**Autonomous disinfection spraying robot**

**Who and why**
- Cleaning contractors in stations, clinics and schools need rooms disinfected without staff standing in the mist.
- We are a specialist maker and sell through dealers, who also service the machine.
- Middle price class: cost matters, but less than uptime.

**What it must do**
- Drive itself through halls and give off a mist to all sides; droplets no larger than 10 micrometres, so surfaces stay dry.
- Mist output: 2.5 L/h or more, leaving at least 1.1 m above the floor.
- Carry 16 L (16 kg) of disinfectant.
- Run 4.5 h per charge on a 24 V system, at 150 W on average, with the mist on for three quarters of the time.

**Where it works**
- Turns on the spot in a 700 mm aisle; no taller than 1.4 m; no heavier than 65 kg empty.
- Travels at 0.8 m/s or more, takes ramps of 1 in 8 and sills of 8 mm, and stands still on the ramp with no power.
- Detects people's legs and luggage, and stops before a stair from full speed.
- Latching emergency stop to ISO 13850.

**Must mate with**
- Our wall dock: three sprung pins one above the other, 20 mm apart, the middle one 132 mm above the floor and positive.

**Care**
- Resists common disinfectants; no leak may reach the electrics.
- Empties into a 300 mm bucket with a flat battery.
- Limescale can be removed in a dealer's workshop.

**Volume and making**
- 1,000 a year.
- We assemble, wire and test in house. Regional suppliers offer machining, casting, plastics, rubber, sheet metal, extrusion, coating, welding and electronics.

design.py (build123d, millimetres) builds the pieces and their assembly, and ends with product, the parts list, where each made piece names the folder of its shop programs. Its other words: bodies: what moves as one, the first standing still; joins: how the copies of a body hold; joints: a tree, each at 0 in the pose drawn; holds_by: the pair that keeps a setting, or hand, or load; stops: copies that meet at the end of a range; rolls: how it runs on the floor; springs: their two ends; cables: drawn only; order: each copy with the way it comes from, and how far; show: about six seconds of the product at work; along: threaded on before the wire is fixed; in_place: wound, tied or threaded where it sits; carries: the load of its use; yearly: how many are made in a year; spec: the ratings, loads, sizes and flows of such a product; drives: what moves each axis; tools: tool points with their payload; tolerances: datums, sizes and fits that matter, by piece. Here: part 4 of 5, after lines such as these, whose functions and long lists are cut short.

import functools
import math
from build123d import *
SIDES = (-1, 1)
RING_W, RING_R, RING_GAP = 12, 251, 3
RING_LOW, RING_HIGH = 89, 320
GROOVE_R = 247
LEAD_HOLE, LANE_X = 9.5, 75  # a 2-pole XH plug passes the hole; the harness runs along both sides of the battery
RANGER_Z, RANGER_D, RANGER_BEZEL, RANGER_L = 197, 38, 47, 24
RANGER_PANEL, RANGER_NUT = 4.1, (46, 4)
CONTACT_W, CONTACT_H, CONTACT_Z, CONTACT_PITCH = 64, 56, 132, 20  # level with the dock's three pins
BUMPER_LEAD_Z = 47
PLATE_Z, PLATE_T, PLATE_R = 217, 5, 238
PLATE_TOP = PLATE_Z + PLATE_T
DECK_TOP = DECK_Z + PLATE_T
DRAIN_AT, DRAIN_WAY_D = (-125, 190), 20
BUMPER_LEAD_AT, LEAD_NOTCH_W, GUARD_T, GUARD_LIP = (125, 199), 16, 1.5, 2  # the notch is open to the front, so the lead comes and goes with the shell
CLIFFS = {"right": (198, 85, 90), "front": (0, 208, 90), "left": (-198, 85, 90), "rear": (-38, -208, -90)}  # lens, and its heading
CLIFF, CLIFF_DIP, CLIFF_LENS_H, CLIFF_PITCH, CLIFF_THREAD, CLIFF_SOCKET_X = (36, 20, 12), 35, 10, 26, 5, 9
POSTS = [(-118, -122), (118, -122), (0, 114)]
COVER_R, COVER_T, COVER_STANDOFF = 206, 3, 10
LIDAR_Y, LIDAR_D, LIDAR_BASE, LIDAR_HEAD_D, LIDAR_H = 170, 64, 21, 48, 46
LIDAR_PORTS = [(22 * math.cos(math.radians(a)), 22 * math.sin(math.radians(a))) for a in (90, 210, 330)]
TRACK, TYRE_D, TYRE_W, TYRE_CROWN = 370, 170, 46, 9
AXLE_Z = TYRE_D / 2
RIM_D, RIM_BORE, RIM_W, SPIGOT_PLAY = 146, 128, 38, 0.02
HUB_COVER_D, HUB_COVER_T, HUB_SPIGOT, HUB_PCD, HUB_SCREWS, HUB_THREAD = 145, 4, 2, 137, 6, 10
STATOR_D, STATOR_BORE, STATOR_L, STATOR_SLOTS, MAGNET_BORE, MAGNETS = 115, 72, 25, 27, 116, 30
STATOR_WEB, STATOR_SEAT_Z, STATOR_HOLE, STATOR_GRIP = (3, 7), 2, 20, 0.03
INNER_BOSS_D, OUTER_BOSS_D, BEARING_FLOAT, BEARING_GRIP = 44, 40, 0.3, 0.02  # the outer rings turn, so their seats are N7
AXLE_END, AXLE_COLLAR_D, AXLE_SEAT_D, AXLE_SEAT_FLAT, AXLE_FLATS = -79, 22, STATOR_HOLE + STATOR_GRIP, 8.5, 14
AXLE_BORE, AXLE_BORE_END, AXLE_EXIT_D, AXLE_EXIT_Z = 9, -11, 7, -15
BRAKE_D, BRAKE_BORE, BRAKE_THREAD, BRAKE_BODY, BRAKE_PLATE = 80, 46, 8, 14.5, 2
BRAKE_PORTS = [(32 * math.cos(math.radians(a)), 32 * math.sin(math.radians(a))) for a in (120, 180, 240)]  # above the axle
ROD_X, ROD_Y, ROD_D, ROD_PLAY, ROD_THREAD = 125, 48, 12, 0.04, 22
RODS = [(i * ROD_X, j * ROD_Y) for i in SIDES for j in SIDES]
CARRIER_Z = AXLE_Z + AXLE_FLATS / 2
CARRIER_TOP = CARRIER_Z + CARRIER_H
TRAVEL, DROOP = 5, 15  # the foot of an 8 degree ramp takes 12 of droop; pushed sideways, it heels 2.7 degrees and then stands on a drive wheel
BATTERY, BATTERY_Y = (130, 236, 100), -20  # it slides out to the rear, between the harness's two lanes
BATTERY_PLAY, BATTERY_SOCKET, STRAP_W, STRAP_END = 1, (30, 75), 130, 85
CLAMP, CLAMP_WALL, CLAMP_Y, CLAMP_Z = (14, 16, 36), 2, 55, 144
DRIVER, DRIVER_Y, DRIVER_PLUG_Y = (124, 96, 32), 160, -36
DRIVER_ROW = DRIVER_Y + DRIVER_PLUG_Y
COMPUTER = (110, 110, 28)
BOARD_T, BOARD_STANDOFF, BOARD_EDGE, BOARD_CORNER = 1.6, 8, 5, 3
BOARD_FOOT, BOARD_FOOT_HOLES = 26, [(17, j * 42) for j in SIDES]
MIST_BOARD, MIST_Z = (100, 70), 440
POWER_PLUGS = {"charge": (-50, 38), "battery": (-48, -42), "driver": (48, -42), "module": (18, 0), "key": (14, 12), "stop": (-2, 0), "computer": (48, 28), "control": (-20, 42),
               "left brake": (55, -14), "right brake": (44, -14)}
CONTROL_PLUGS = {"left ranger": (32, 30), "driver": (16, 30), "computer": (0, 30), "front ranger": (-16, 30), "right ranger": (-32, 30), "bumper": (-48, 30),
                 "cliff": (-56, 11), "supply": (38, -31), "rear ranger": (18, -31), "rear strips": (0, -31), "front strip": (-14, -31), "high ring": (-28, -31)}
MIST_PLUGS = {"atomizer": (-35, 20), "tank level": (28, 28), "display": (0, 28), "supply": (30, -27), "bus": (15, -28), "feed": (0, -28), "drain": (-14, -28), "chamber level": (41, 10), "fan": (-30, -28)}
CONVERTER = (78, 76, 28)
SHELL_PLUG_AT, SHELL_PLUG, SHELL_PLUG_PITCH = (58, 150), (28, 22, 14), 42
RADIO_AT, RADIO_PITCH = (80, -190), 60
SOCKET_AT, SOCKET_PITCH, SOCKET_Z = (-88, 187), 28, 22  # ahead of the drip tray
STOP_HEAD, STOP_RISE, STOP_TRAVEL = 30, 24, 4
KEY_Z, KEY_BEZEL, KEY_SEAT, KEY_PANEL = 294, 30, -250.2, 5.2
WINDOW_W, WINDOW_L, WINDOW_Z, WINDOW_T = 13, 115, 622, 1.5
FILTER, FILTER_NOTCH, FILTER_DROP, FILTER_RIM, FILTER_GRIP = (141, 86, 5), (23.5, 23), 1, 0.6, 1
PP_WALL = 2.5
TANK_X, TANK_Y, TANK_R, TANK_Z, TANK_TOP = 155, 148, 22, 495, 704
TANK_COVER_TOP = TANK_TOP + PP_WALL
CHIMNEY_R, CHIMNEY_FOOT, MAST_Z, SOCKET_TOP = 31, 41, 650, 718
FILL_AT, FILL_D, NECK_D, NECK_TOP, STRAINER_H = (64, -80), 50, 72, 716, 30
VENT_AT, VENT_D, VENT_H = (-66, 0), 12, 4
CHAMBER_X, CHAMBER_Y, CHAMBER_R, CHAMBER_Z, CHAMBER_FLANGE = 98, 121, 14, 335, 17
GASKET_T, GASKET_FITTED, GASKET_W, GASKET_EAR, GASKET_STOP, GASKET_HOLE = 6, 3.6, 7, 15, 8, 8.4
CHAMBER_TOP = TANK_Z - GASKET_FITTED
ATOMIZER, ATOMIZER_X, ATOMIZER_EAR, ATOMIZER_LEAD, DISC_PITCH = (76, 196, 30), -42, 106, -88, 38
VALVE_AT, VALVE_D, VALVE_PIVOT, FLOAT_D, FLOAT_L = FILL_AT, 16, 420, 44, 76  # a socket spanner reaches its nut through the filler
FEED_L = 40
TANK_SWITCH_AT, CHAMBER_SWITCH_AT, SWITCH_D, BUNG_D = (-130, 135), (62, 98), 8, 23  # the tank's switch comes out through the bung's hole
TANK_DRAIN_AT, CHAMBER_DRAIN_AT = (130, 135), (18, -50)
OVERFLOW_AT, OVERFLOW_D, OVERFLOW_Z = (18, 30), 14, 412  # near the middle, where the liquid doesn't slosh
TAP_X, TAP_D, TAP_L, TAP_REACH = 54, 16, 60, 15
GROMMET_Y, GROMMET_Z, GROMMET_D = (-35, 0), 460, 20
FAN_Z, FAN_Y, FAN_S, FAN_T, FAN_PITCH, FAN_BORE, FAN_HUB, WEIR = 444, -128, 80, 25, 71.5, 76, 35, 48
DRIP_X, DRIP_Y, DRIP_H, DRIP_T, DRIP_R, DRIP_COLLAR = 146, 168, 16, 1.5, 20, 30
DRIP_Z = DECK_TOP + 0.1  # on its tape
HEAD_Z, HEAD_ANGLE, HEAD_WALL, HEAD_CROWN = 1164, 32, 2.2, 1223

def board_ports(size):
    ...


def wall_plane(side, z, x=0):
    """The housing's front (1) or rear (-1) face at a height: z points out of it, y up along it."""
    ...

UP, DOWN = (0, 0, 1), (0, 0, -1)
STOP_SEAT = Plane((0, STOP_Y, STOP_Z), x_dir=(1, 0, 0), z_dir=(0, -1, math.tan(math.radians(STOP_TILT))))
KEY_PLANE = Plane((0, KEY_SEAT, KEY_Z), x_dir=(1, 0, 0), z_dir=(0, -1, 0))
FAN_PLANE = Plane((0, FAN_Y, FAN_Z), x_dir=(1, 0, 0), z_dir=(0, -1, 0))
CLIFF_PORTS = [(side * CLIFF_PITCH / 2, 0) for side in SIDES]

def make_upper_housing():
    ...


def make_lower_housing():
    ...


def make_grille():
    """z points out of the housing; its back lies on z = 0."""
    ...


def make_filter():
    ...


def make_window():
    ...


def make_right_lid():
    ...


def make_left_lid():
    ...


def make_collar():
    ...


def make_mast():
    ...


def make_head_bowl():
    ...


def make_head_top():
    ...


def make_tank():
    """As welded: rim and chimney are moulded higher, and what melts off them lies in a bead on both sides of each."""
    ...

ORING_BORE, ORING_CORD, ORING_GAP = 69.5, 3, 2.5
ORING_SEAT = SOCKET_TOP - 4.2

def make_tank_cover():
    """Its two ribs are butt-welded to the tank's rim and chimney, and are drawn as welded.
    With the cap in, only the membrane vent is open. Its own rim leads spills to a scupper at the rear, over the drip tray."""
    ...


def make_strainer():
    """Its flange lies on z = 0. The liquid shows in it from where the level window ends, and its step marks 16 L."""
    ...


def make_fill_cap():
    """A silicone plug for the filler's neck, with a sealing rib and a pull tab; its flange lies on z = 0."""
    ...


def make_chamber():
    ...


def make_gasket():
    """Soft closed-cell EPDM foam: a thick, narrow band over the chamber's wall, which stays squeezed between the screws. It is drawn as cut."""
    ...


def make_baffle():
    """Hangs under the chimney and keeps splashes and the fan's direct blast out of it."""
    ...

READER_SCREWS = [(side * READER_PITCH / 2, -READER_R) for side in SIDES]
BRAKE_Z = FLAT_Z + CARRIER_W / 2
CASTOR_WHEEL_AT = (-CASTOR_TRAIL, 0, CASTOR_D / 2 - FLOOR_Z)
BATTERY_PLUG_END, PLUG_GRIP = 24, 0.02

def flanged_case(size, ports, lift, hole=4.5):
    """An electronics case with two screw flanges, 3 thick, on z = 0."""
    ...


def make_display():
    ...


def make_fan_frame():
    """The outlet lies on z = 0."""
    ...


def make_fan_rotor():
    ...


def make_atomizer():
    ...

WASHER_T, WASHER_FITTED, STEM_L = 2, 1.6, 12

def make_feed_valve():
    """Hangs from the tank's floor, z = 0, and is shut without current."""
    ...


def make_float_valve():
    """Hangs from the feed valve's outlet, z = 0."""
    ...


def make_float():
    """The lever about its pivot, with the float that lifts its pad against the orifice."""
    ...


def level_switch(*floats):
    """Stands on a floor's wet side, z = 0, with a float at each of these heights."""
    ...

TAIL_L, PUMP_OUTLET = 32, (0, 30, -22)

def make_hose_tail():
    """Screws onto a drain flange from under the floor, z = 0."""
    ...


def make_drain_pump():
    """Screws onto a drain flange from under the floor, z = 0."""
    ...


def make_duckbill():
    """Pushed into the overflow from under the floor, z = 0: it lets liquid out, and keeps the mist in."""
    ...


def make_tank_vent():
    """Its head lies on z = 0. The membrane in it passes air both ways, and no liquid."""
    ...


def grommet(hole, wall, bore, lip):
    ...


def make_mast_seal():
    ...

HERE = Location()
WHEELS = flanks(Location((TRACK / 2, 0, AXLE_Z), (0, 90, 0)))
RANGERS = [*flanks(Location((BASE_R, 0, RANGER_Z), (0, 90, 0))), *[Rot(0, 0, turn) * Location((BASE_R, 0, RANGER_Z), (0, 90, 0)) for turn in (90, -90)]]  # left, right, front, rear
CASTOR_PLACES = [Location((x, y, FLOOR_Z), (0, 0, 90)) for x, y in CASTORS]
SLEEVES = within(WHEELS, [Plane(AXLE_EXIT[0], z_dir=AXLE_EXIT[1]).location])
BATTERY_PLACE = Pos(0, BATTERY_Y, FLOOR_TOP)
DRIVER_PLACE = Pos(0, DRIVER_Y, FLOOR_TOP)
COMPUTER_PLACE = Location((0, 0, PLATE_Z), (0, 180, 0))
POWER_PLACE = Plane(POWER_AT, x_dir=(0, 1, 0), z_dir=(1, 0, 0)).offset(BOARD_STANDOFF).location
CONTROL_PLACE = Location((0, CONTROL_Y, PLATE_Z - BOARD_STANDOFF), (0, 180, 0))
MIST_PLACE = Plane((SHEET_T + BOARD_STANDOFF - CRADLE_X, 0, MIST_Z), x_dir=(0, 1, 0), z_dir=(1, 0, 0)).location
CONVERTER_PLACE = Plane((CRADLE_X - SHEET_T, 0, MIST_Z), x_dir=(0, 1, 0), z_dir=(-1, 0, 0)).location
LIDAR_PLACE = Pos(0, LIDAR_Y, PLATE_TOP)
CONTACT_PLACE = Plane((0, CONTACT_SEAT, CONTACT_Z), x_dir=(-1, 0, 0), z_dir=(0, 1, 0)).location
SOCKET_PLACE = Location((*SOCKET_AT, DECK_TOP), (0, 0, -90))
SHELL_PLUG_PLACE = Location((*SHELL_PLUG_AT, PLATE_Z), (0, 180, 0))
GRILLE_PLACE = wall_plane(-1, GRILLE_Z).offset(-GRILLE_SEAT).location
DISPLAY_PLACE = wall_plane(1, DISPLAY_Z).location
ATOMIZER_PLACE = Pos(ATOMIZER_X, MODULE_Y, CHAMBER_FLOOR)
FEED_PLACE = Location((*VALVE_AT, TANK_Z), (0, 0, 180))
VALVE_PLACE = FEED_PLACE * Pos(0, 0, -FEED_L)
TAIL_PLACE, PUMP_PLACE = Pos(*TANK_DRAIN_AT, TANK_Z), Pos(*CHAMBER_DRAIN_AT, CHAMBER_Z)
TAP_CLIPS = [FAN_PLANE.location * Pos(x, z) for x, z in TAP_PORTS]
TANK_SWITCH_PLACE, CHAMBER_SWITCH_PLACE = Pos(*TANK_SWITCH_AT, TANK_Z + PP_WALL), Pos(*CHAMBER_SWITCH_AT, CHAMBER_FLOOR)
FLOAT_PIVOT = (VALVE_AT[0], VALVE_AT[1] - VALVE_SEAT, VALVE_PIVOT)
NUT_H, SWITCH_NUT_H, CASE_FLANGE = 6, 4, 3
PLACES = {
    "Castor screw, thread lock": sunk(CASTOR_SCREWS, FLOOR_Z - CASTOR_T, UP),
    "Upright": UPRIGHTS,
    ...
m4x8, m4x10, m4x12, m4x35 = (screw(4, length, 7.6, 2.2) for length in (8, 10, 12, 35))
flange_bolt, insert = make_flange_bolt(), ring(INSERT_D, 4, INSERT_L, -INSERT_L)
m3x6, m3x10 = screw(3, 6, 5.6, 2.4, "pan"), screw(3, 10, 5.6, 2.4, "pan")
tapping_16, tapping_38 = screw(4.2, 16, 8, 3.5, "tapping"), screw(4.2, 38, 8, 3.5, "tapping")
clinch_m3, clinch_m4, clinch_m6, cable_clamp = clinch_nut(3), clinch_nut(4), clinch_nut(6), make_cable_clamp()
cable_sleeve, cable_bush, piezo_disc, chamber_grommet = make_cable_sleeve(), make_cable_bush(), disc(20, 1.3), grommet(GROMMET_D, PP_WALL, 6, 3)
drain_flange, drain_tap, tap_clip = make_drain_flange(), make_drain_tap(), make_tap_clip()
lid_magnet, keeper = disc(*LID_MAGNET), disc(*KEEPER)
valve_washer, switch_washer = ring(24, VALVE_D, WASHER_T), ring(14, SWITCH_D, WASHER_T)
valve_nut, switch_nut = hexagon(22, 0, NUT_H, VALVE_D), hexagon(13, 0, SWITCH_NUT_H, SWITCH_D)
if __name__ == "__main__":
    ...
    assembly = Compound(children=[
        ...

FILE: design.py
        *[place * clinch_m3 for place in PLACES["Board nut"]],  # Board nut
        *[place * m4x8 for place in PLACES["Module screw"]],  # Module screw
        CONVERTER_PLACE * flanged_case(CONVERTER, board_ports(MIST_BOARD), 0, 3.6),  # Converter-1
        *[place * m3x10 for place in PLACES["Converter screw"]],  # Converter screw
        HERE * make_tank(),  # Tank-1
        *[place * insert for place in PLACES["Chamber insert"]],  # Chamber insert
        *[place * tapping_16 for place in PLACES["Cradle screw"]],  # Cradle screw
        HERE * make_tank_cover(),  # Tank cover-1
        Pos(*FILL_AT, TANK_COVER_TOP) * make_strainer(),  # Strainer-1
        Pos(*FILL_AT, NECK_TOP) * make_fill_cap(),  # Fill cap-1
        Pos(*VENT_AT, TANK_COVER_TOP + VENT_H) * make_tank_vent(),  # Tank vent-1
        FEED_PLACE * make_feed_valve(),  # Feed valve-1
        VALVE_PLACE * make_float_valve(),  # Float valve-1
        Location(FLOAT_PIVOT, (0, 0, 180)) * make_float(),  # Float-1
        *[place * drain_flange for place in PLACES["Drain flange"]],  # Drain flange
        TAIL_PLACE * make_hose_tail(),  # Hose tail-1
        PUMP_PLACE * make_drain_pump(),  # Drain pump-1
        *[place * tap_clip for place in TAP_CLIPS],  # Tap clip
        *[place * tapping_16 for place in PLACES["Clip screw"]],  # Clip screw
        *[place * drain_tap for place in PLACES["Drain tap"]],  # Drain tap
        Pos(*OVERFLOW_AT, CHAMBER_Z) * make_duckbill(),  # Duckbill-1
        *[place * valve_washer for place in PLACES["Valve washer"]],  # Valve washer
        FEED_PLACE * Pos(0, 0, PP_WALL) * valve_nut,  # Valve nut-1
        TANK_SWITCH_PLACE * level_switch(26),  # Level switch-1
        Pos(*TANK_SWITCH_AT, TANK_Z) * grommet(BUNG_D, PP_WALL, SWITCH_D, 1),  # Switch bung-1
        CHAMBER_SWITCH_PLACE * level_switch(26, 56),  # Chamber switch-1
        CHAMBER_SWITCH_PLACE * switch_washer,  # Switch washer-1
        *[place * switch_nut for place in PLACES["Switch nut"]],  # Switch nut
        Location((0, 0, TANK_Z), (0, 0, 90)) * make_baffle(),  # Baffle-1
        *[place * tapping_16 for place in PLACES["Baffle screw"]],  # Baffle screw
        Pos(0, 0, (CHAMBER_TOP + TANK_Z - GASKET_T) / 2) * make_gasket(),  # Chamber gasket-1
        HERE * make_chamber(),  # Mist chamber-1
        *[place * m4x12 for place in PLACES["Chamber screw"]],  # Chamber screw
        ATOMIZER_PLACE * make_atomizer(),  # Atomizer-1
        *[place * piezo_disc for place in PLACES["Piezo disc"]],  # Piezo disc
        *[place * tapping_16 for place in PLACES["Atomizer screw"]],  # Atomizer screw
        *[place * chamber_grommet for place in PLACES["Grommet"]],  # Grommet
        FAN_PLANE.location * make_fan_frame(),  # Fan frame-1
        FAN_PLANE.location * make_fan_rotor(),  # Fan rotor-1
        *[place * tapping_38 for place in PLACES["Fan screw"]],  # Fan screw
        HERE * make_lower_housing(),  # Lower housing-1
        GRILLE_PLACE * make_grille(),  # Grille-1
        GRILLE_PLACE * Pos(0, -FILTER_DROP, -FILTER[2]) * make_filter(),  # Air filter-1
        DISPLAY_PLACE * make_display(),  # Display-1
        HERE * make_upper_housing(),  # Upper housing-1
        wall_plane(1, WINDOW_Z).offset(-WINDOW_T).location * make_window(),  # Level window-1
        *[place * tapping_16 for place in PLACES["Housing screw"]],  # Housing screw
        Pos(0, 0, ORING_SEAT + ORING_CORD / 2) * make_mast_seal(),  # Mast seal-1
        Pos(0, 0, MAST_Z) * make_mast(),  # Mast-1
        HERE * make_collar(),  # Collar-1
        Rot(0, 0, HEAD_ANGLE) * make_head_bowl(),  # Head bowl-1
        Rot(0, 0, HEAD_ANGLE) * make_head_top(),  # Head top-1
        HERE * make_left_lid(),  # Left lid-1
        HERE * make_right_lid(),  # Right lid-1
        *[place * lid_magnet for place in PLACES["Lid magnet"]],  # Lid magnet
        *[place * keeper for place in PLACES["Keeper"]],  # Keeper
    ])


# The product

def point(place, x=0, y=0, z=0):
    return (place * Pos(x, y, z)).position


def listed(vector):
    return [round(v, 3) + 0 for v in vector]


def every(name, part=0, parts=1):
    """The copies of a piece, or one of several equal shares of them."""
    count = len(PLACES[name]) // parts
    return [f"{name}-{part * count + k + 1}" for k in range(count)]


def each(names, k):
    return [f"{name}-{k}" for name in names]


def made(material, finish, folder=None, **words):
    return {"material": material, "finish": finish, "folder": folder, **words}


def unit(name, material, finish, grams, *threads, **words):
    return {"bought": name, "material": material, "finish": finish, "grams": grams, **({"threads": list(threads)} if threads else {}), **words}


def thread(male, d, pitch, start, end, x=0, y=0):
    return {"male": male, "d": d, "pitch": pitch, "from": [x, y, start], "to": [x, y, end]}


def put(copies, way=UP, travel=40):
    return {"put": [copies] if isinstance(copies, str) else copies, "from": listed(way), "travel": travel}


def pressed(nut):
    """A clinch nut goes in along its own axis."""
    name, number = nut.rsplit("-", 1)
    return put(nut, Plane(PLACES[name][int(number) - 1]).z_dir, 20)


def first(*copies):
    return {"put": list(copies)}


def group(name, *steps):
    return {"group": name, "steps": list(steps)}


def cable(d, *corners, finish="black rubber", moving=None):
    """A run between corners, each bent at a little over three diameters; its first points may ride on a moving body."""
    corners = [Vector(corner) for corner in corners]
    ways = [(b - a).normalized() for a, b in zip(corners, corners[1:])]
    run = [(corners[0], ways[0])]
    for corner, before, after in zip(corners[1:], ways, ways[1:]):
        back = 3.2 * d * math.tan(math.radians(before.get_angle(after)) / 2)
        run += [(corner - before * back, before), (corner + after * back, after)]
    run.append((corners[-1], ways[-1]))
    body, count = moving or ("frame", 0)
    return {"d": d, "finish": finish, "through": [[body if k < count else "frame", listed(at), listed(way)] for k, (at, way) in enumerate(run)]}


def lead_out(place, plugs, name, length):
    """A plug's place on its board, and the point that length above it."""
    return [point(place, *plugs[name], BOARD_T + z) for z in (0, length)]


def from_power(name, length=0):
    return lead_out(POWER_PLACE, POWER_PLUGS, name, length)


def from_control(name, length=0):
    return lead_out(CONTROL_PLACE, CONTROL_PLUGS, name, length)


def from_mist(name, length):
    return lead_out(MIST_PLACE, MIST_PLUGS, name, length)


def up_post(k, x, y, low, high):
    return [(POSTS[k][0] + x, POSTS[k][1] + y, z) for z in (low, high)]


def computer_port(x, side, length):
    return [point(COMPUTER_PLACE, x, side * (COMPUTER[1] / 2 + 6 + y), 19) for y in (length, 0)]


# Places in the cable clamps, across and up: power runs on the left, signals on the right, and each wheel's two cables on its own side
LANES = {"motor": (2, 132), "brake": (-3, 132), "driver": (0, 146), "charge": (0, 154), "bus": (-2.5, 138), "front strip": (-2.5, 150), "bumper": (2.5, 150), "front ranger": (-2.5, 156)}


def in_lane(side, lane, *ys):
    across, z = LANES[lane]
    return [(side * (LANE_X + across), y, z) for y in ys]


def along(name, lane, end, drop=18):
    """From a plug of the control board, over the battery, and forward through the two clamps on the right."""
    lead, run = from_control(name, drop), in_lane(1, lane, -CLAMP_Y - 20, end)
    return [*lead, (LANE_X + 15, lead[1].Y, lead[1].Z), *run]


def into_driver(x, lane, rise=20):
    plug = point(DRIVER_PLACE, x, DRIVER_PLUG_Y, DRIVER[2] + 8)
    return [(plug.X, plug.Y, max(LANES[lane][1], plug.Z + rise)), plug]


def up_from_power(name, out, x, y, high):
    """From a plug of the power board up the left post."""
    lead = from_power(name, out)
    return [*lead, lead[1] + Vector(0, 0, out - 6), *up_post(0, x, y, PLATE_Z - 12, high)]


def shell_pin(x, side, length):
    """A pin of the front shell's socket (-1) or plug (1), and the point that length beyond it."""
    face = SHELL_PLUG[1] if side > 0 else -SHELL_PLUG[1] / 2
    return [point(SHELL_PLUG_PLACE, -x, face + side * y, 3 + SHELL_PLUG[2] / 2) for y in (0, length)]


def tap_inlet(k, low):
    inlet = point(PLACES["Drain tap"][k], 0, -TAP_L / 2, 0)
    return [(inlet.X, inlet.Y, low), inlet]


def cliff_socket(k, side, length=22):
    """One of a cliff sensor's two sockets, and the point that length above it."""
    return [point(PLACES["Cliff sensor"][k], side * CLIFF_SOCKET_X, CLIFF[1] / 2 + y, CLIFF[2] / 2) for y in (3, length)]


def wheel_cables(side, wheel, hand):
    """One cable carries phases, Hall sensors and encoder through the axle; the brake's lead passes over the carrier. They hang free as far as the front and the rear clamp."""
    motor = [point(wheel, *at) for at in ((0, STATOR_BORE / 2, -4), (0, -AXLE_EXIT_Z - 2, -2), (0, 0, AXLE_EXIT_Z), (0, 0, AXLE_END - 19))]
    brake = [point(wheel, x, 0, z) for x, z in ((-BRAKE_D / 2, BRAKE_Z + 8), (-85, BRAKE_Z + 8), (-85, BRAKE_Z - 45))]
    over_battery = [*in_lane(side, "brake", -100), (LANE_X, -104, 182), (-67, -104, 182), (-67, -104, 136)]
    to_board = (over_battery if side > 0 else in_lane(side, "brake", from_power("left brake")[0].Y)) + from_power(f"{hand} brake", 24)[::-1]
    return [cable(5.5, *motor, (motor[-1].X, 0, LANES["motor"][1]), *in_lane(side, "motor", CLAMP_Y - 18, DRIVER_ROW), *into_driver(side * 39, "motor"), moving=(f"{hand} carrier", 6)),
            cable(3, *brake, (side * (LANE_X + 2), -14, LANES["brake"][1]), *in_lane(side, "brake", 18 - CLAMP_Y), *to_board, moving=(f"{hand} carrier", 4))]


def hub_motor(side, k):
    """One wheel unit, built on the bench. The bearings are pressed into the covers by their outer rings; the cable is drawn through the bare axle,
    with sleeve and bush on it, before its plug's housing is clipped on."""
    out, inward = (side, 0, 0), (-side, 0, 0)
    one, half = lambda *names: each(names, k), lambda name: every(name, k - 1, 2)
    return group(
        f"wheel unit {k}",
        group(f"stator {k}", first(*one("Motor stator", "Motor windings")), put(one("Encoder reader"), out), put(half("Reader screw, thread lock"), inward)),
        group(f"inner cover {k}", first(*one("Inner hub cover")), put(one("Inboard bearing inner ring", "Inboard bearing outer ring"), out), put(one("Shaft seal"), inward)),
        group(f"outer cover {k}", first(*one("Outer hub cover")), put(one("Outboard bearing inner ring", "Outboard bearing outer ring"), inward), put(one("Encoder ring"), inward)),
        group(f"rim {k}", first(*one("Rim")), put(one("Tyre"), out, 60), put(one("Motor rotor"), out, 60)),
        group(f"carrier {k}", first(*one("Carrier")), put(every("Bush", 2 * k - 2, 4), UP, 70), put(every("Bush", 2 * k - 1, 4))),
        first(*one("Axle")), put(one("Cable sleeve"), Plane(SLEEVES[k - 1]).z_dir), put(f"@stator {k}", out, 50), put(one("Cable bush"), inward),
        put(f"@inner cover {k}", inward, 80), put(f"@rim {k}", out, 60), put(every("Hub screw, thread lock", 2 * k - 2, 4), inward),
        put(f"@outer cover {k}", out), put(every("Hub screw, thread lock", 2 * k - 1, 4), out), put(one("Brake magnet", "Brake disc"), inward, 70),
        put(f"@carrier {k}", UP, 100), put(half("Brake screw, thread lock"), inward), put(one("Saddle"), DOWN, 100), put(half("Saddle screw, thread lock"), DOWN))


def cover_tolerances(side, bearing, z):
    """A hub cover seats on its flange and is centred by its spigot."""
    seat = {"at": [0, 0, z + bearing[2] / 2], "d": bearing[1] - BEARING_GRIP, "size": "JS7", "position": 0.03, "ra": 1.6}
    spigot = [0, RIM_BORE / 2 - SPIGOT_PLAY, side * (RIM_W - HUB_SPIGOT) / 2]
    return {"general": "ISO 2768-mK", "datums": [[0, HUB_PCD / 2, side * RIM_W / 2], spigot], "features": [seat, {"at": spigot, "size": "h7"}]}


def rod_seats(d, z, spots):
    """Reamed seats that keep the guide rods parallel."""
    return [{"at": [x, y, z], "d": d, "size": "H7", "position": 0.08} for x, y in spots]


def working(turns):
    return {"lidar": 360 * turns, "fan": 540 * turns}


def board_steps(k, name, way):
    return [put(every("Board standoff", k, 3), way), put(name, way), put(every("Board screw", k, 3), way)]


FRONT, REAR, LEFT, RIGHT = (0, 1, 0), (0, -1, 0), (-1, 0, 0), (1, 0, 0)
WHITE, DARK, BLACK, BLACK_PAINT = "#ececf0 plastic", "#3a3b40 plastic", "black plastic", "black paint"
STEEL, ALUMINIUM = "mild steel S235", "aluminium 6061-T6"
HANDS = list(enumerate(zip(SIDES, ("left", "right")), 1))
MOTOR = "frameless outer-rotor hub motor 24 V 150 W, air gap 115 x 25, with Hall sensors"
ENCODER = "magnetic ring encoder, 4096 steps, 5 V"
CASTOR = "plate castor with two ball races, rubber wheel 50 x 20, 70 high, 40 kg"
LIDAR = "360 degree lidar with brushless motor and encoder, 25 m, 5 V 2 W"
RANGER = "sealed ultrasonic range sensor 40 kHz, M38x1.5, 5 V"
CHARGING = "docking contact block, 3 poles, 10 A"
STOP = "latching emergency stop switch for a 22 mm hole, 30 mm head, two NC contacts"
KEY = "lit panel key switch 22 mm, 3 positions, maintained, 2 NO, 24 V"
FAN = "axial fan with potted brushless motor, IP68, 80 x 80 x 25, 24 V 2.4 W, 64 m3/h"
ATOMIZER_UNIT = "ultrasonic atomizer, 10 discs, 24 V 110 W, with dry-run cut-out"
FLOAT_VALVE = "miniature float valve M16, PP with FKM seat"
BRAKE = "flat spring-applied brake 5 N m, air gap set by its maker, floating disc for a 38 square, with hold-down module, 80 x 20, 24 V 8 W"
SCREWS = {
    "ISO7380 M6x16": ["Floor screw, thread lock", "Top plate screw, thread lock"], "ISO7380 M6x8": ["Castor screw, thread lock"], "ISO4762 M6x25": ["Saddle screw, thread lock"],
    "ISO7380 M5x8": ["Strap screw, thread lock", "Deck bracket screw"], "ISO10642 M5x16": ["Post screw, thread lock"],
    "ISO7380 M4x35": ["Brake screw, thread lock"],
    "ISO7380 M4x12": ["Hub screw, thread lock", "Board bracket screw, thread lock"], "ISO7380 M4x10": ["Rear shell screw", "Front shell screw", "Hatch screw, thread lock"],
    "ISO7380 M4x8": ["Bracket screw", "Driver screw, thread lock", "Computer screw", "Cover screw", "Band screw", "Socket screw", "Module screw", "Cliff bracket screw, thread lock"],
    "ISO7045 M3x6": ["Board screw", "Radio screw", "Cliff sensor screw"], "ISO7045 M3x10": ["Lidar screw", "Reader screw, thread lock", "Converter screw"],
    "TAPPING 4.2x16": ["Contact screw"], "CLINCH M6": ["Frame nut"], "CLINCH M4": ["Shell nut", "Bracket nut", "Cradle nut"], "CLINCH M3": ["Board nut"],
    "INSERT M4x8": ["Chamber insert"],
}
MODULE_SCREWS = {"TAPPING 4.2x16": ["Cradle screw", "Baffle screw", "Housing screw", "Atomizer screw", "Clip screw"], "TAPPING 4.2x38": ["Fan screw"], "ISO7380 M4x12": ["Chamber screw"]}
CLINCHED = {"Frame nut": every("Upright"), "Shell nut": every("Upright"), "Bracket nut": every("Shell bracket") + len(BOARD_FOOT_HOLES) * ["Board bracket-1"],
            "Cradle nut": ["Cradle-1", "Cradle-2"], "Board nut": ["Cradle-1", "Cradle-2", "Board bracket-1"]}
MADE = {
    **{name: made(STEEL, BLACK_PAINT) for name in ("Floor plate", "Top plate", "Deck", "Upright", "Shell bracket", "Battery hatch", "Battery strap", "Board bracket", "Cliff bracket", "Deck bracket", "Cradle")},
    **{name: made("ABS", WHITE) for name in ("Rear shell", "Front shell", "Skirt band", "Skirt", "Lower housing", "Upper housing", "Grille", "Collar", "Head bowl", "Head top")},
    **{name: made("PP", "#dfe3e0 plastic") for name in ("Tank cover", "Strainer", "Mist chamber")}, "Tank": made("PP", "#dfe3e0 plastic", set=True),
    **{name: made(ALUMINIUM, "aluminium") for name in ("Rim", "Inner hub cover", "Outer hub cover", "Carrier", "Saddle", "Stop sleeve")},
    **{name: made("FR4", "green plastic") for name in ("Power board", "Control board", "Mist board")},
    "Left lid": made("ABS", DARK), "Right lid": made("ABS", DARK), "Base cover": made("ABS", BLACK), "Drip tray": made("ABS", BLACK),
    "Rating plate": made("PET", "white plastic"), "Level window": made("PC", "clear"), "Mast": made("PVC", WHITE),
    "Post": made("aluminium 6063-T6", BLACK_PAINT), "Axle": made("steel C45", "blackened steel"), "Guide rod": made("hardened shaft steel", "ground steel"),
    "Spring": made("spring steel", "steel"), "Baffle": made("stainless steel 316", "stainless steel"),
    "Tyre": made("rubber NR", "black rubber"), "Buffer": made("rubber NBR", "black rubber"), "Chamber gasket": made("foam", "black rubber"),
    "Fill cap": made("silicone", "#5a6f9a plastic"), "Air filter": made("foam", "black rubber"), "Battery pad": made("foam", "black rubber"),
}
BOUGHT = {
    **{name: {"bought": size} for size, names in SCREWS.items() for name in names},
    **{name: {"bought": size, "material": "stainless steel 316", "finish": "stainless steel"} for size, names in MODULE_SCREWS.items() for name in names},
    **{f"{side} bearing {race} ring": {"bought": size} for side, size in (("Inboard", "BEARING 6003"), ("Outboard", "BEARING 6002")) for race in ("inner", "outer")},

    "Mast seal": {"bought": "ORING 69.5x3", "material": "rubber FKM"},
    "Lid magnet": {"bought": "MAGNET 8x4"}, "Keeper": unit("strike disc for magnets, 10 x 1, stainless steel 430", "stainless steel 430", "stainless steel", 0.6),
    "Rod bolt, thread lock": unit("hex flange bolt M6 x 20, class 8.8, zinc plated, DIN 6921", "steel, class 8.8", "zinc steel", 8.9, thread(True, 6, 1, -2, -20)),
    "Board standoff": unit("hexagon standoff M3 x 8 with stud, brass", "brass", "brass", 1.8, thread(True, 3, 0.5, 0, -6), thread(False, 3, 0.5, BOARD_STANDOFF, BOARD_STANDOFF - 6)),
    "Cover standoff": unit("hexagon standoff M4 x 10 with stud, brass", "brass", "brass", 3.6, thread(True, 4, 0.7, 0, -8), thread(False, 4, 0.7, COVER_STANDOFF, COVER_STANDOFF - 8)),
    "Key post": unit("hexagon standoff M6 x 80 with stud, stainless steel", "stainless steel 303", "stainless steel", 54, thread(True, 6, 1, 0, -8)),
    "Castor plate": unit(CASTOR, "steel", "zinc steel", 86), "Castor fork": unit(CASTOR, "steel", "blackened steel", 93), "Castor wheel": unit(CASTOR, "rubber", "black rubber", 33),
    "Motor stator": unit(MOTOR, "steel", "steel", 800), "Motor windings": unit(MOTOR, "copper", "copper", 400), "Motor rotor": unit(MOTOR, "steel", "blackened steel", 490),
    "Encoder reader": unit(ENCODER, "plastic", BLACK, 4, *[thread(False, 3, 0.5, STATOR_WEB[1], STATOR_WEB[1] + 7, x, y) for x, y in READER_SCREWS]),
    "Encoder ring": unit(ENCODER, "steel", "blackened steel", 25),
    "Brake magnet": unit(BRAKE, "steel", "zinc steel", 420, *[thread(False, 4, 0.7, BRAKE_Z, BRAKE_Z + BRAKE_THREAD, round(x, 3), round(y, 3)) for x, y in BRAKE_PORTS]),
    "Brake disc": unit(BRAKE, "steel", "blackened steel", 30),
    "Shaft seal": unit("rotary shaft seal 17 x 30 x 7, type A, nbr", "rubber", "black rubber", 7.4),
    "Cable sleeve": unit("silicone cable sleeve 7 x 12, potted in", "silicone", "black rubber", 0.07),
    "Cable bush": unit("flanged cable bush for a 9 hole, nylon, potted in", "PA6", BLACK, 0.35),
    "Bush": unit("linear ball bush 12 x 21 x 30, standard, 410 N", "bearing steel", "ground steel", 32),
    "Battery": unit("lithium battery pack 24 V 28 Ah with protection board and thermistor", "plastic", "#2457a6 plastic", 6000),
    "Battery plug": unit("XT60 cable plug with sheath, 2 poles, 30 A, keyed", "plastic", "#d9c018 plastic", 7),
    "Motor driver": unit("two-channel hub servo driver 24 V, 2 x 15 A, CAN, with brake chopper; the wheels run free when its supply drops", "aluminium", BLACK_PAINT, 430),
    "Computer": unit("fanless navigation computer 24 V 12 W", "aluminium", "aluminium", 450),
    "Radio module": unit("Wi-Fi and 4G radio module, USB, 5 V", "plastic", BLACK, 30),
    "Lidar base": unit(LIDAR, "plastic", BLACK, 120, *[thread(False, 3, 0.5, 0, 8, round(x, 3), round(y, 3)) for x, y in LIDAR_PORTS]), "Lidar head": unit(LIDAR, "plastic", BLACK, 55),
    "Ultrasonic sensor": unit(RANGER, "plastic", "#c8c9cf plastic", 37, thread(True, RANGER_D, 1.5, -2, -RANGER_L)), "Sensor face": unit(RANGER, "aluminium", BLACK_PAINT, 4),
    "Sensor nut": unit("ring nut M38x1.5 for panel sensors", "plastic", BLACK, 2.5, thread(False, RANGER_D, 1.5, 0, -RANGER_NUT[1])),
    "Cliff sensor": unit("laser time-of-flight range sensor, class 1, 2 m, 100 Hz, CAN in and out, IP65, 5 V", "plastic", BLACK, 12, *[thread(False, 3, 0.5, 0, CLIFF_THREAD, x, y) for x, y in CLIFF_PORTS]),
    "Charging block": unit(CHARGING, "plastic", WHITE, 95), "Charging strip": unit(CHARGING, "copper", "chrome", 8),
    "Cable clamp": unit("self-adhesive cable clamp with a snap gate, 10 x 32 inside, nylon", "PA6", "white plastic", 3.3),
    "Bumper": unit("safety edge switch strip with 8k2 end resistor, self-adhesive, 24 V", "rubber", "black rubber", 70),
    **{name: unit(f"self-adhesive LED light strip 12 x 4, blue, 24 V {5 * share:g} W", "silicone", "#9fa8ff plastic", 85 * share) for name, share in (("LED light ring", 1), ("LED front strip", 0.5), ("LED rear strip", 0.25))},
    "Legend disc": unit("emergency stop legend disc 60, for a 22 mm hole", "plastic", "#d9c018 plastic", 3),
    "Emergency stop body": unit(STOP, "plastic", BLACK, 12, thread(True, 22, 1, 0, -14)), "Emergency stop button": unit(STOP, "plastic", "#b0182c plastic", 8),
    "Emergency stop contacts": unit(STOP, "plastic", "#55585c plastic", 28),
    "Key switch": unit(KEY, "zinc", "chrome", 45, thread(True, 22, 1, 0, -16)), "Key switch lamp": unit(KEY, "plastic", "#7dffc8 plastic", 1), "Key": unit(KEY, "zinc", BLACK, 22),
    "Spare key": unit("spare key with plastic bow", "brass", BLACK, 6), "Key ring": unit("split ring 14 x 1.2", "steel", "steel", 0.4),
    "Panel nut": unit("ring nut M22x1 for panel switches", "plastic", BLACK, 1, thread(False, 22, 1, 0, -4)),
    "Module socket": unit("circular socket on a foot, 4 poles, 15 A, keyed", "plastic", BLACK, 22), "Module plug": unit("circular plug, 4 poles, 15 A, keyed", "plastic", BLACK, 20),
    "Shell socket": unit("rectangular socket on a foot, 12 poles, 9 A, keyed", "plastic", "white plastic", 9), "Shell plug": unit("rectangular plug with latch, 12 poles, 9 A, keyed", "plastic", "white plastic", 8),
    "Converter": unit("potted buck-boost converter, 18 to 36 V in, 24 V 150 W out, 94%", "aluminium", "aluminium", 290),
    "Display": unit("self-adhesive display panel 138 x 62, serial, 5 V", "glass", "#101418 plastic", 95),
    "Fan frame": unit(FAN, "plastic", BLACK, 43.5), "Fan rotor": unit(FAN, "plastic", BLACK, 30),
    "Atomizer": unit(ATOMIZER_UNIT, "stainless steel 316", "stainless steel", 1300), "Piezo disc": unit(ATOMIZER_UNIT, "ceramic", "#d8d2c0 plastic", 3),
    "Float valve": unit(FLOAT_VALVE, "PP", "white plastic", 22, thread(True, VALVE_D, 1.5, 0, STEM_L)), "Float": unit(FLOAT_VALVE, "PP", "white plastic", 18),
    "Feed valve": unit("solenoid valve M16, PP with FKM seat, direct acting, normally shut, potted coil IP68, 24 V 5 W", "PP", "white plastic", 105,
                       thread(True, VALVE_D, 1.5, 0, STEM_L), thread(False, VALVE_D, 1.5, -FEED_L, STEM_L + 2 - FEED_L)),
    "Drain flange": unit("flanged tank outlet M16x1.5 with hexagon socket, PP", "PP", "white plastic", 2.3, thread(True, VALVE_D, 1.5, 0, -STEM_L)),
    "Hose tail": unit("hose tail 8 with female M16x1.5, PP", "PP", "white plastic", 3.5, thread(False, VALVE_D, 1.5, 0, -STEM_L)),
    "Drain pump": unit("solenoid diaphragm pump M16 with check valves, PP and FKM, 0.5 L/min, 24 V 5 W", "PP", "white plastic", 105, thread(False, VALVE_D, 1.5, 0, -STEM_L)),
    "Drain tap": unit("miniature in-line tap for a hose of 8 bore, PP with FKM seals", "PP", "white plastic", 7),
    "Tap clip": unit("pipe clip 16, PP", "PP", "white plastic", 1.2),
    "Duckbill": unit("duckbill check valve for a 14 hole, opens at 3 mbar, FKM", "rubber FKM", "black rubber", 3.5),
    "Chamber switch": unit("reed float switch M8 with two floats, PP, 24 V", "PP", "white plastic", 14, thread(True, SWITCH_D, 1, 0, -STEM_L)),
    "Switch bung": unit("compression seal for fitting an M8 float switch from outside, 23 hole, FKM", "rubber FKM", "black rubber", 4.8),
    "Level switch": unit("reed float switch M8, PP, 24 V", "PP", "white plastic", 9, thread(True, SWITCH_D, 1, 0, -STEM_L)),
    "Valve nut": unit("back nut M16x1.5, PP", "PP", "white plastic", 1.2, thread(False, VALVE_D, 1.5, 0, NUT_H)),
    "Switch nut": unit("back nut M8x1, PP", "PP", "white plastic", 0.4, thread(False, SWITCH_D, 1, 0, SWITCH_NUT_H)),
    "Valve washer": unit("sealing washer 16 x 24 x 2, FKM", "rubber FKM", "black rubber", 0.9), "Switch washer": unit("sealing washer 8 x 14 x 2, FKM", "rubber FKM", "black rubber", 0.4),
    "Grommet": unit("rubber grommet for a 20 hole and a 6 cable, EPDM", "rubber EPDM", "black rubber", 3),
    "Floor grommet": unit("open rubber grommet for a 20 hole in 6 plate, EPDM", "rubber EPDM", "black rubber", 2.4),
    "Edge guard": unit("self-adhesive edge guard for 6 plate, EPDM", "rubber EPDM", "black rubber", 1),
    "Tank vent": unit("snap-in vent plug with ePTFE membrane for a 12 hole, FKM, liquid-tight to 0.3 bar, 10 L/h of air at 5 mbar", "rubber FKM", "black rubber", 1.6),
    "Post grommet": unit("open rubber grommet for a 26 hole in 5 plate, EPDM", "rubber EPDM", "black rubber", 2),
    "Tray outlet": unit("barbed drain spigot for a hose of 10 bore, ABS", "ABS", BLACK, 1.5),
}
ON_CARRIER = ["Carrier", "Saddle", "Axle", "Cable sleeve", "Cable bush", "Motor stator", "Motor windings", "Encoder reader", "Brake magnet", "Inboard bearing inner ring", "Outboard bearing inner ring"]
ON_WHEEL = ["Rim", "Tyre", "Inner hub cover", "Outer hub cover", "Motor rotor", "Encoder ring", "Brake disc", "Shaft seal", "Inboard bearing outer ring", "Outboard bearing outer ring"]
HUB_JOINS = [("Cable sleeve", "Axle", "glue"), ("Cable bush", "Axle", "glue"), ("Motor stator", "Axle", "press"), ("Inboard bearing inner ring", "Axle", "glue"), ("Outboard bearing inner ring", "Axle", "glue"),
             ("Inboard bearing outer ring", "Inner hub cover", "press"), ("Outboard bearing outer ring", "Outer hub cover", "press"), ("Shaft seal", "Inner hub cover", "press"),
             ("Encoder ring", "Outer hub cover", "glue"), ("Motor rotor", "Rim", "glue"), ("Tyre", "Rim", "glue")]
CASTOR_NUMBERS = list(enumerate(CASTOR_PLACES, 1))
STOP_OUT = STOP_SEAT.z_dir

product = {
    "name": "Autonomous disinfection spraying robot",
    "yearly": 1000,
    "pieces": {**{name: {**piece, "folder": name.lower().replace(" ", "_")} for name, piece in MADE.items()}, **BOUGHT},
    "bodies": {
        "frame": ["Floor plate-1"],
        **{f"{hand} carrier": each(ON_CARRIER, k) + [c for name in ("Saddle screw, thread lock", "Reader screw, thread lock", "Brake screw, thread lock", "Bush") for c in every(name, k - 1, 2)] for k, (_, hand) in HANDS},
        **{f"{hand} wheel": each(ON_WHEEL, k) + every("Hub screw, thread lock", k - 1, 2) for k, (_, hand) in HANDS},
        **{f"castor {part} {k}": [f"Castor {part}-{k}"] for k, _ in CASTOR_NUMBERS for part in ("fork", "wheel")},
        "lidar head": ["Lidar head-1"], "fan rotor": ["Fan rotor-1"], "float": ["Float-1"],
        "stop button": ["Emergency stop button-1"], "key": ["Key-1", "Key ring-1", "Spare key-1"],
    },
    "joins": [
        *[[f"{a}-{k}", f"{b}-{k}", how] for k, _ in HANDS for a, b, how in HUB_JOINS],
        *[[bush, f"Carrier-{k}", "glue"] for k, _ in HANDS for bush in every("Bush", k - 1, 2)],  # the retaining compound cures with the carrier on its rods
        *[[rod, "Floor plate-1", "press"] for rod in every("Guide rod")],
        *[[buffer, rod, "press"] for buffer, rod in zip(every("Buffer"), 2 * every("Guide rod"))],
        # Pad, rating plate, edge guard, bumper, light strips, drip tray, display and cable clamps stick on with tape
        # Fill cap and filter come out by hand; so does the mast, which can be turned in its O-ring too
        *[[f"{a}-1", f"{b}-1", how] for a, b, how in [
            ("Battery pad", "Battery strap", "glue"), ("Rating plate", "Rear shell", "glue"), ("Bumper", "Front shell", "glue"), ("LED front strip", "Front shell", "glue"), ("LED light ring", "Skirt", "glue"),
            ("Skirt", "Skirt band", "glue"), ("Drip tray", "Deck", "glue"), ("Tray outlet", "Drip tray", "glue"),
            ("Key ring", "Key", "linked"), ("Key ring", "Spare key", "linked"), ("Tank cover", "Tank", "weld"), ("Strainer", "Tank cover", "rests"), ("Fill cap", "Tank cover", "press"),
            ("Tank vent", "Tank cover", "snap"), ("Edge guard", "Floor plate", "glue"), ("Floor grommet", "Floor plate", "snap"),
            ("Switch bung", "Tank", "snap"), ("Duckbill", "Mist chamber", "press"), ("Grille", "Lower housing", "snap"), ("Air filter", "Grille", "press"), ("Display", "Lower housing", "glue"),
            ("Level window", "Upper housing", "glue"), ("Mast seal", "Tank cover", "press"), ("Mast seal", "Mast", "press"), ("Collar", "Mast", "glue"), ("Head bowl", "Mast", "glue"), ("Head top", "Head bowl", "weld"),
            ("Left lid", "Upper housing", "rests"), ("Right lid", "Upper housing", "rests")]],
        ["Module plug-1", "Module socket-1", "press"], ["Shell plug-1", "Shell socket-1", "press"],  # these are locked by a bayonet sleeve and a latch
        ["Battery plug-1", "Battery-1", "press"],
        *[[copy, "Mist chamber-1", "snap"] for copy in every("Grommet")],
        *[[copy, "Tank-1", "press"] for copy in every("Chamber insert")],
        *[[tap, clip, "clamp"] for tap, clip in zip(every("Drain tap"), every("Tap clip"))],
        *[[magnet, f"{hand.capitalize()} lid-1", "glue"] for k, (_, hand) in HANDS for magnet in every("Lid magnet", k - 1, 2)],
        *[join for magnet, keeper in zip(every("Lid magnet"), every("Keeper")) for join in ([keeper, "Upper housing-1", "glue"], [magnet, keeper, "magnet"])],
        *[[strip, "Rear shell-1", "glue"] for strip in every("LED rear strip")],
        *[[clamp, "Battery strap-1", "glue"] for clamp in every("Cable clamp")],
        *[[nut, sheet, "press"] for name, sheets in CLINCHED.items() for k, sheet in enumerate(sheets) for nut in every(name, k, len(sheets))],  # clinched before the powder coat
        *[[copy, "Top plate-1" if k < len(POSTS) else "Deck-1", "snap"] for k, copy in enumerate(every("Post grommet"))],
        *[[strip, "Charging block-1", "press"] for strip in every("Charging strip")],  # the block is moulded round its strips
    ],
    "joints": [
        *[{"name": f"{hand} suspension", "type": "slide", "on": "frame", "moves": f"{hand} carrier", "at": [side * ROD_X, 0, CARRIER_Z], "axis": [0, 0, 1], "range": [-DROOP, TRAVEL]} for _, (side, hand) in HANDS],
        *[{"name": f"{hand} wheel", "type": "hinge", "on": f"{hand} carrier", "moves": f"{hand} wheel", "at": [side * TRACK / 2, 0, AXLE_Z], "axis": [-1, 0, 0]} for _, (side, hand) in HANDS],
        *[{"name": f"castor swivel {k}", "type": "hinge", "on": "frame", "moves": f"castor fork {k}", "at": listed(place.position), "axis": [0, 0, 1]} for k, place in CASTOR_NUMBERS],
        *[{"name": f"castor wheel {k}", "type": "hinge", "on": f"castor fork {k}", "moves": f"castor wheel {k}", "at": listed(point(place, *CASTOR_WHEEL_AT)), "axis": [-1, 0, 0]} for k, place in CASTOR_NUMBERS],
        {"name": "lidar", "type": "hinge", "on": "frame", "moves": "lidar head", "at": [0, LIDAR_Y, PLATE_TOP + LIDAR_BASE], "axis": [0, 0, 1]},
        {"name": "fan", "type": "hinge", "on": "frame", "moves": "fan rotor", "at": listed(FAN_PLANE.origin), "axis": listed(FAN_PLANE.z_dir)},
        {"name": "float", "type": "hinge", "on": "frame", "moves": "float", "at": list(FLOAT_PIVOT), "axis": [-1, 0, 0], "range": [0, 18], "holds_by": "load"},
        {"name": "stop button", "type": "slide", "on": "frame", "moves": "stop button", "at": listed(STOP_SEAT.origin), "axis": listed(-STOP_OUT), "range": [0, STOP_TRAVEL],
         "holds_by": ["Emergency stop body-1", "Emergency stop button-1"]},
        {"name": "key", "type": "hinge", "on": "frame", "moves": "key", "at": listed(KEY_PLANE.origin), "axis": [0, -1, 0], "range": [0, 90], "holds_by": ["Key switch-1", "Key-1"]},
    ],
    "stops": [{"joint": f"{hand} suspension", "at": at, "between": [f"Carrier-{k}", every("Buffer", end, 2)[2 * k - 1]]} for k, (_, hand) in HANDS for end, at in enumerate((-DROOP, TRAVEL))],
    "springs": [{"copy": copy, "from": [f"{'left' if x < 0 else 'right'} carrier", [x, y, CARRIER_TOP]], "to": ["frame", [x, y, PLATE_Z]]} for copy, (x, y) in zip(every("Spring"), RODS)],
    "rolls": {"along": [0, 1, 0], "wheels": [[f"{hand} wheel", f"Tyre-{k}"] for k, (_, hand) in HANDS] + [[f"castor wheel {k}", f"Castor wheel-{k}"] for k, _ in CASTOR_NUMBERS]},
    "drives": [
        *[{"joint": f"{hand} wheel", "by": each(["Motor stator", "Motor rotor"], k), "rated": 6, "peak": 15, "speed": 675, "brake": True} for k, (_, hand) in HANDS],
        {"joint": "lidar", "by": ["Lidar base-1", "Lidar head-1"], "rated": 0.005, "peak": 0.015, "speed": 3600},
        {"joint": "fan", "by": ["Fan frame-1", "Fan rotor-1"], "rated": 0.004, "peak": 0.008, "speed": 18000},
    ],
    "tools": [{"on": "Tank-1", "at": [0, CHIMNEY_FOOT, 600], "payload_kg": 16}],  # on the chimney, at the height of the liquid's centre
    "carries": [{"on": ["Tank-1"], "newtons": 160}],
    # Rails
    #   BAT    21 to 29.4 V from the battery through the 30 A main fuse, 29 A at the most; the dock charges it at 8 A through a 10 A fuse, a shunt and
    #          two diodes in parallel, which with a bleeder for their leakage keep the strips dead off the dock; the middle strip is plus, the outer two are minus
    #   SYS    BAT behind the key relay: computer (1 A); control board, light strips and the relays' coils (1 A)
    #   MID    BAT behind the first stop relay
    #   DRIVE  MID behind the second stop relay: motor driver (set to 2 x 10 A, which is the peak torque), mist module (6 A)
    #   BRAKE  MID behind a 2 A fuse and the brake relay, or BAT behind a 2 A fuse and the key's third position: both brakes, 0.7 A
    #   24 V   made from DRIVE by the module's converter, 6.3 A: mist board and its loads
    #   5 V and 3.3 V are made on the control board and the mist board; the computer's USB ports feed lidar and radio
    # Stopping
    #   one closed contact of the stop button feeds the first stop relay's coil, the other those of the second, the precharge and the brake relay; the control board switches each coil's other end
    #   the precharge relay fills DRIVE through a resistor and a 0.5 A fuse for half a second at the start, and is open after that, so either stop relay alone isolates DRIVE
    #   MID and DRIVE are read back at each step, so a welded contact bars the start; the brakes open once the motors hold the wheels
    #   stop button, key, bumper and a silent sensor drop all four relays: the motors run free, the brakes grip (10 N m, where 8 degrees ask 8.3) and the feed valve shuts
    #   the brakes stop it at 2.1 m/s2 empty and 1.65 full; the driver's ramps are 0.8 m/s2, and 1.5 for an obstacle or a cliff
    #   the castors carry 170 N empty and 325 full, and stay down to 2.15 and 2.3 m/s2 fore and aft, and to 6.6 and 7.1 degrees across a slope, where the springs take over; bends are held to 0.8 m/s2
    #   a cliff is a jump of 25 in the floor, or a fall steeper than 12 degrees; it is seen 420 or more ahead of the first wheel, and from 0.8 m/s, the driver's limit, the robot stands in at most 324
    #   with bumper or cliff still held it restarts only to back away, at 0.3 m/s, which the rear cliff sensor covers
    #   the key's positions, 45 degrees apart, are run, off and push; push opens the brakes straight from the battery with everything else dead, and 14 N rolls it
    #   at 22 V it parks and puts out lights and computer, which leaves the pack over an hour of pushing
    # Loads and inputs
    #   wheel motors, Hall sensors and encoders: motor driver, one cable through each axle; it takes CAN from the control board; brakes: a plug each on the power board
    #   cliff sensors: 5 V and CAN from the control board, in one chain round the deck
    #   ultrasonic sensors, bumper: control board, which also reads dock voltage, charging current and pack voltage; a serial lead links it to the computer
    #   light strips: one MOSFET on the control board, pulsed down to their rated current when the pack is over 24 V
    #   atomizer, fan, feed valve, drain pump: a MOSFET each on the mist board, which reads the three floats and runs the display; the high float shuts the feed valve
    #   the module's one plug carries DRIVE and CAN, the front shell's one plug all its leads; cables and the tray's hose cross the lidar's slot inside the posts
    "cables": [
        *[run for k, (side, hand) in HANDS for run in wheel_cables(side, WHEELS[k - 1], hand)],
        cable(7, *from_power("battery", 50), *[point(BATTERY_PLACE, BATTERY_SOCKET[0], -BATTERY[1] / 2 - BATTERY_PLUG_END - y, BATTERY_SOCKET[1]) for y in (40, 0)], finish="red plastic"),
        cable(6, *from_power("driver", 49.4), *in_lane(-1, "driver", from_power("driver")[0].Y, DRIVER_ROW - 12), (-40, DRIVER_ROW - 12, LANES["driver"][1]), *into_driver(-15, "driver"), finish="red plastic"),
        cable(6, *from_power("charge", 49.4), *in_lane(-1, "charge", -100, 86), (-LANE_X, 86, 207), *shell_pin(-9, -1, 53)[::-1]),
        cable(7, *up_from_power("module", 38, 4, 4, 338), (-146, -176, 330), (-172, -150, 302), (-166, 160, 302), (-135, SOCKET_AT[1], DECK_TOP + SOCKET_Z), point(SOCKET_PLACE, 0, -25, SOCKET_Z)),
        cable(4, *up_from_power("key", 24, -2, -1, 314), (-100, -165, 310), (0, -160, 306), (0, -188, KEY_Z), point(KEY_PLANE.location, 0, 0, -36)),
        cable(4, *up_from_power("stop", 26, 4, -5, 345), (-90, -158, 361), (-5, -158, 361), point(STOP_SEAT.location, -5, 0, -44)),
        cable(4, *from_power("computer", 30), (-70, -105, 198), *computer_port(25, -1, 44)),
        cable(6, from_power("control")[0], (-85, from_power("control")[0].Y, 188), *from_control("supply", 20)[::-1]),
        cable(4, *from_control("computer", 21), *computer_port(0, -1, 19)),
        cable(3, *along("driver", "bus", DRIVER_ROW - 12, 21), (35, DRIVER_ROW - 12, LANES["bus"][1]), *into_driver(15, "bus")),
        *[cable(3, *from_control(f"{hand} ranger", 17), (side * 100, -85, RANGER_Z), (side * 100, 0, RANGER_Z), point(RANGERS[k - 1], 0, 0, -RANGER_L)) for k, (side, hand) in HANDS],
        cable(3, *from_control("cliff", 11), (100, -139, 196), *up_post(1, 1, -6, 196, 330), (140, -168, 330), (200, -110, 324), *cliff_socket(0, -1)[::-1]),
        *[cable(3, *cliff_socket(k, 1), *[(side * x, y, 320) for x, y in ((152, 166), (90, 210))[::side]], *cliff_socket(k + 1, -1)[::-1]) for k, side in enumerate((1, -1))],
        cable(3, *cliff_socket(2, 1), (-205, -100, 326), (-140, -185, 330), *cliff_socket(3, -1)[::-1]),
        *[cable(3, *along(name, name, CLAMP_Y + 20, drop), *shell_pin(x, -1, 22)[::-1]) for name, x, drop in (("front ranger", -1, 18), ("front strip", 5, 18), ("bumper", 10, 15))],
        # The front shell's leads hang in loops, so that it is plugged in while it stands 100 off
        cable(6, *shell_pin(-9, 1, 25), (49, 197, 165), (49, 152, 165), (0, 152, CONTACT_Z), point(CONTACT_PLACE, 0, 0, -4)),
        cable(3, *shell_pin(-1, 1, 20), (57, 192, 180), (57, 140, 180), (0, 140, 180), (0, 205, RANGER_Z), point(RANGERS[2], 0, 0, -RANGER_L)),
        cable(3, *shell_pin(5, 1, 20), (63, 192, 175), (85, 135, 160), (85, 180, 120), (LANE_X, 216, 120), (LANE_X, 216, RING_LOW), (LANE_X, math.sqrt(GROOVE_R ** 2 - LANE_X ** 2), RING_LOW)),
        cable(3, *shell_pin(10, 1, 20), (100, 192, 185), (100, 90, 170), (BUMPER_LEAD_AT[0], 90, 180), (*BUMPER_LEAD_AT, 130), (*BUMPER_LEAD_AT, BUMPER_LEAD_Z), (BUMPER_LEAD_AT[0], 216, BUMPER_LEAD_Z)),
        *[cable(2.5, *[Vector(at) + Vector(side * RING_GAP / 2, 0, 0) for at in (*from_control("rear strips", 22), (80, -195, 185), (80, -195, 110), (0, -222, RING_LOW), (0, -GROOVE_R, RING_LOW))]) for side in SIDES],
        # The rear sensor's lead hangs in a loop, so that the rear shell is plugged in while it stands 100 off
        cable(3, *from_control("rear ranger", 57.4), (-40, -210, 150), (-40, -210, RANGER_Z), (0, -210, RANGER_Z), point(RANGERS[3], 0, 0, -RANGER_L)),
        cable(3, *from_control("high ring", 22), *up_post(1, -4, -4, 185, RING_HIGH), (100, -190, RING_HIGH), (0, -190, RING_HIGH), (0, -GROOVE_R, RING_HIGH)),
        cable(4, point(LIDAR_PLACE), point(LIDAR_PLACE, 0, 0, -24), *computer_port(30, 1, 50)),
        cable(4, (RADIO_AT[0] + 24, RADIO_AT[1], 292), (135, RADIO_AT[1], 292), (135, -165, 312), *up_post(1, 2, 4, 198, 312)[::-1], *computer_port(-25, -1, 35)),
        # The module's two leads hang in a loop, so that it stands on the skirt's rim to be unplugged
        cable(6, point(SOCKET_PLACE, 0, 50, SOCKET_Z), point(SOCKET_PLACE, 0, 72, SOCKET_Z), (-16, 184, 348), (90, 184, 348), (90, 142, 355), (-40, 150, 365), (-40, 145, 410), (108, 145, 420), *[point(CONVERTER_PLACE, x, 0, 15) for x in (80, CONVERTER[0] / 2)]),
        cable(3, point(SOCKET_PLACE, 4.5, 50, SOCKET_Z), point(SOCKET_PLACE, 4.5, 64, SOCKET_Z), (-24, 176, 335), (60, 176, 335), (60, 150, 340), (-108, 145, 350), (-108, 60, 395), *from_mist("bus", 30)[::-1]),
        cable(5, *[point(CONVERTER_PLACE, x, 12, 15) for x in (CONVERTER[0] / 2, 70)], (105, 137, 432), (-114, 137, 432), (-114, 70, 413), *from_mist("supply", 24)[::-1]),
        cable(6, *from_mist("atomizer", 96.4), point(ATOMIZER_PLACE, 0, ATOMIZER_LEAD, 75), point(ATOMIZER_PLACE, 0, ATOMIZER_LEAD, ATOMIZER[2] + 12)),
        cable(6, *from_mist("feed", 19.4), (-119, GROMMET_Y[1], GROMMET_Z), (VALVE_AT[0], GROMMET_Y[1], GROMMET_Z), point(FEED_PLACE, 0, -46, -28)),
        cable(3, *from_mist("fan", 23), (-115, FAN_Y - 2, 420), (-FAN_S / 2, FAN_Y - 2, 420)),
        cable(3, *from_mist("display", 12), (-120, 146, 450), (0, 146, 470), point(DISPLAY_PLACE, 0, -15, -WINDOW_T - 8)),
        cable(2.5, *from_mist("tank level", 14), point(TANK_SWITCH_PLACE, 0, 0, -30), point(TANK_SWITCH_PLACE, 0, 0, -STEM_L)),
        cable(3, *from_mist("chamber level", 35), (-104, 60, 303), (-40, CHAMBER_SWITCH_AT[1], 303), point(CHAMBER_SWITCH_PLACE, 0, 0, -34.5), point(CHAMBER_SWITCH_PLACE, 0, 0, -STEM_L)),
        cable(3, *from_mist("drain", 24), (-114, -50, 323), point(PUMP_PLACE, -46, 0, -12)),
        # Tank and chamber are emptied into a bucket: their taps unclip behind the grille, and the hoses pull out from under the chamber
        cable(11, point(TAIL_PLACE, 0, 0, -TAIL_L), (*TANK_DRAIN_AT, 318), (TANK_DRAIN_AT[0], 40, 318), (TAP_X, -50, 318), *tap_inlet(1, 318), finish="white plastic"),
        cable(11, point(PUMP_PLACE, *PUMP_OUTLET), point(PUMP_PLACE, 0, 45, PUMP_OUTLET[2]), (50, 25, 313), (50, 76, 313), (-TAP_X, 76, 313), *tap_inlet(0, 313), finish="white plastic"),
        # The tray's hose is dry in use: it leads a leak past the electrics, to where it is seen
        cable(13, *up_post(2, 0, 0, 170, DRIP_Z + DRIP_T - 22)[::-1], (*DRAIN_AT, 160), (*DRAIN_AT, 62), finish="white plastic"),
    ],
    "order": [
        *[hub_motor(side, k) for k, (side, _) in HANDS],
        group("top plate", first("Top plate-1"), put(every("Post grommet")[:len(POSTS)]), put(every("Post")), put(every("Post screw, thread lock", 0, 2), DOWN), put(["Lidar base-1", "Lidar head-1"]), put(every("Lidar screw"), DOWN),
              put("Computer-1", DOWN), put(every("Computer screw"), DOWN), *board_steps(1, "Control board-1", DOWN), put("Shell socket-1", DOWN), put(every("Socket screw", 1, 2), DOWN), put(every("Cover standoff"))),
        *[group(f"upright {k + 1}", first(upright), *[pressed(nut) for name in ("Frame nut", "Shell nut") for nut in every(name, k, 4)]) for k, upright in enumerate(every("Upright"))],
        *[group(f"bracket {k + 1}", first(bracket), pressed(f"Bracket nut-{k + 1}")) for k, bracket in enumerate(every("Shell bracket"))],
        group("board bracket", first("Board bracket-1"), put(every("Board nut", 2, 3), LEFT), put(every("Bracket nut")[-len(BOARD_FOOT_HOLES):]), *board_steps(0, "Power board-1", RIGHT)),
        *[group(f"cliff {k + 1}", first(f"Cliff bracket-{k + 1}"), put(f"Cliff sensor-{k + 1}", Plane(place).z_dir), put(every("Cliff sensor screw", k, len(CLIFFS)), -Plane(place).z_dir))
          for k, place in enumerate(PLACES["Cliff sensor"])],
        *[group(f"ranger {k}", first(*each(["Ultrasonic sensor", "Sensor face"], k)), put(f"Sensor nut-{k}", (-side, 0, 0))) for k, (side, _) in HANDS],
        group("front shell", first("Front shell-1"), put(["Charging block-1", *every("Charging strip")], REAR), put(every("Contact screw"), REAR),
              put(each(["Ultrasonic sensor", "Sensor face"], 3), FRONT), put("Sensor nut-3", REAR), put(["Bumper-1", "LED front strip-1"], FRONT, 260)),
        group("rear shell", first("Rear shell-1"), put(["Rating plate-1", *every("LED rear strip")], REAR, 260),
              put(each(["Ultrasonic sensor", "Sensor face"], 4), REAR), put("Sensor nut-4", FRONT)),
        group("deck", first("Skirt band-1"), put("Deck-1", UP, 60), put(every("Post grommet")[len(POSTS):]), put(every("Band screw"), DOWN), put(["Key switch-1", "Key switch lamp-1", "Key-1"], REAR, 60), put("Panel nut-2", FRONT),
              put(every("Deck bracket")), put(every("Deck bracket screw")), put(["Radio module-1", "Module socket-1"]), put(every("Radio screw") + every("Socket screw", 0, 2)), put("Key post-1"),
              *[put(f"@cliff {k + 1}") for k in range(len(CLIFFS))], put(every("Cliff bracket screw, thread lock"))),
        group("skirt", first("Skirt-1"), put("Legend disc-1", STOP_OUT), put(["Emergency stop body-1", "Emergency stop button-1"], STOP_OUT), put("Panel nut-1", -STOP_OUT), put("Emergency stop contacts-1", -STOP_OUT)),
        group("drip tray", first("Drip tray-1"), put("Tray outlet-1")),
        group("chamber", first("Mist chamber-1"), put("Valve washer-4", UP, 180), put("Drain flange-2", UP, 180), put("Drain pump-1", DOWN), put("Duckbill-1", DOWN),
              put("Switch washer-1", UP, 180), put("Chamber switch-1", UP, 180), put("Switch nut-2", DOWN), put(["Atomizer-1", *every("Piezo disc")], UP, 180), put(every("Atomizer screw"), UP, 180),
              put(every("Grommet"), LEFT), put(every("Tap clip"), REAR), put(every("Clip screw"), REAR), put(["Fan frame-1", "Fan rotor-1"], REAR), put(every("Fan screw"), REAR)),
        group("left cradle", first("Cradle-1"), put(every("Cradle nut", 0, 2), RIGHT), put(every("Board nut", 0, 3), LEFT), *board_steps(2, "Mist board-1", RIGHT)),
        group("right cradle", first("Cradle-2"), put(every("Cradle nut", 1, 2), LEFT), put(every("Board nut", 1, 3), RIGHT), put("Converter-1", LEFT), put(every("Converter screw"), LEFT)),
        group("tank switch", first("Level switch-1"), put("Switch bung-1", DOWN), put("Switch nut-1", DOWN)),
        group("valves", first("Feed valve-1"), put("Valve washer-2", DOWN), put(["Float valve-1", "Float-1"], DOWN), put("Valve washer-1")),
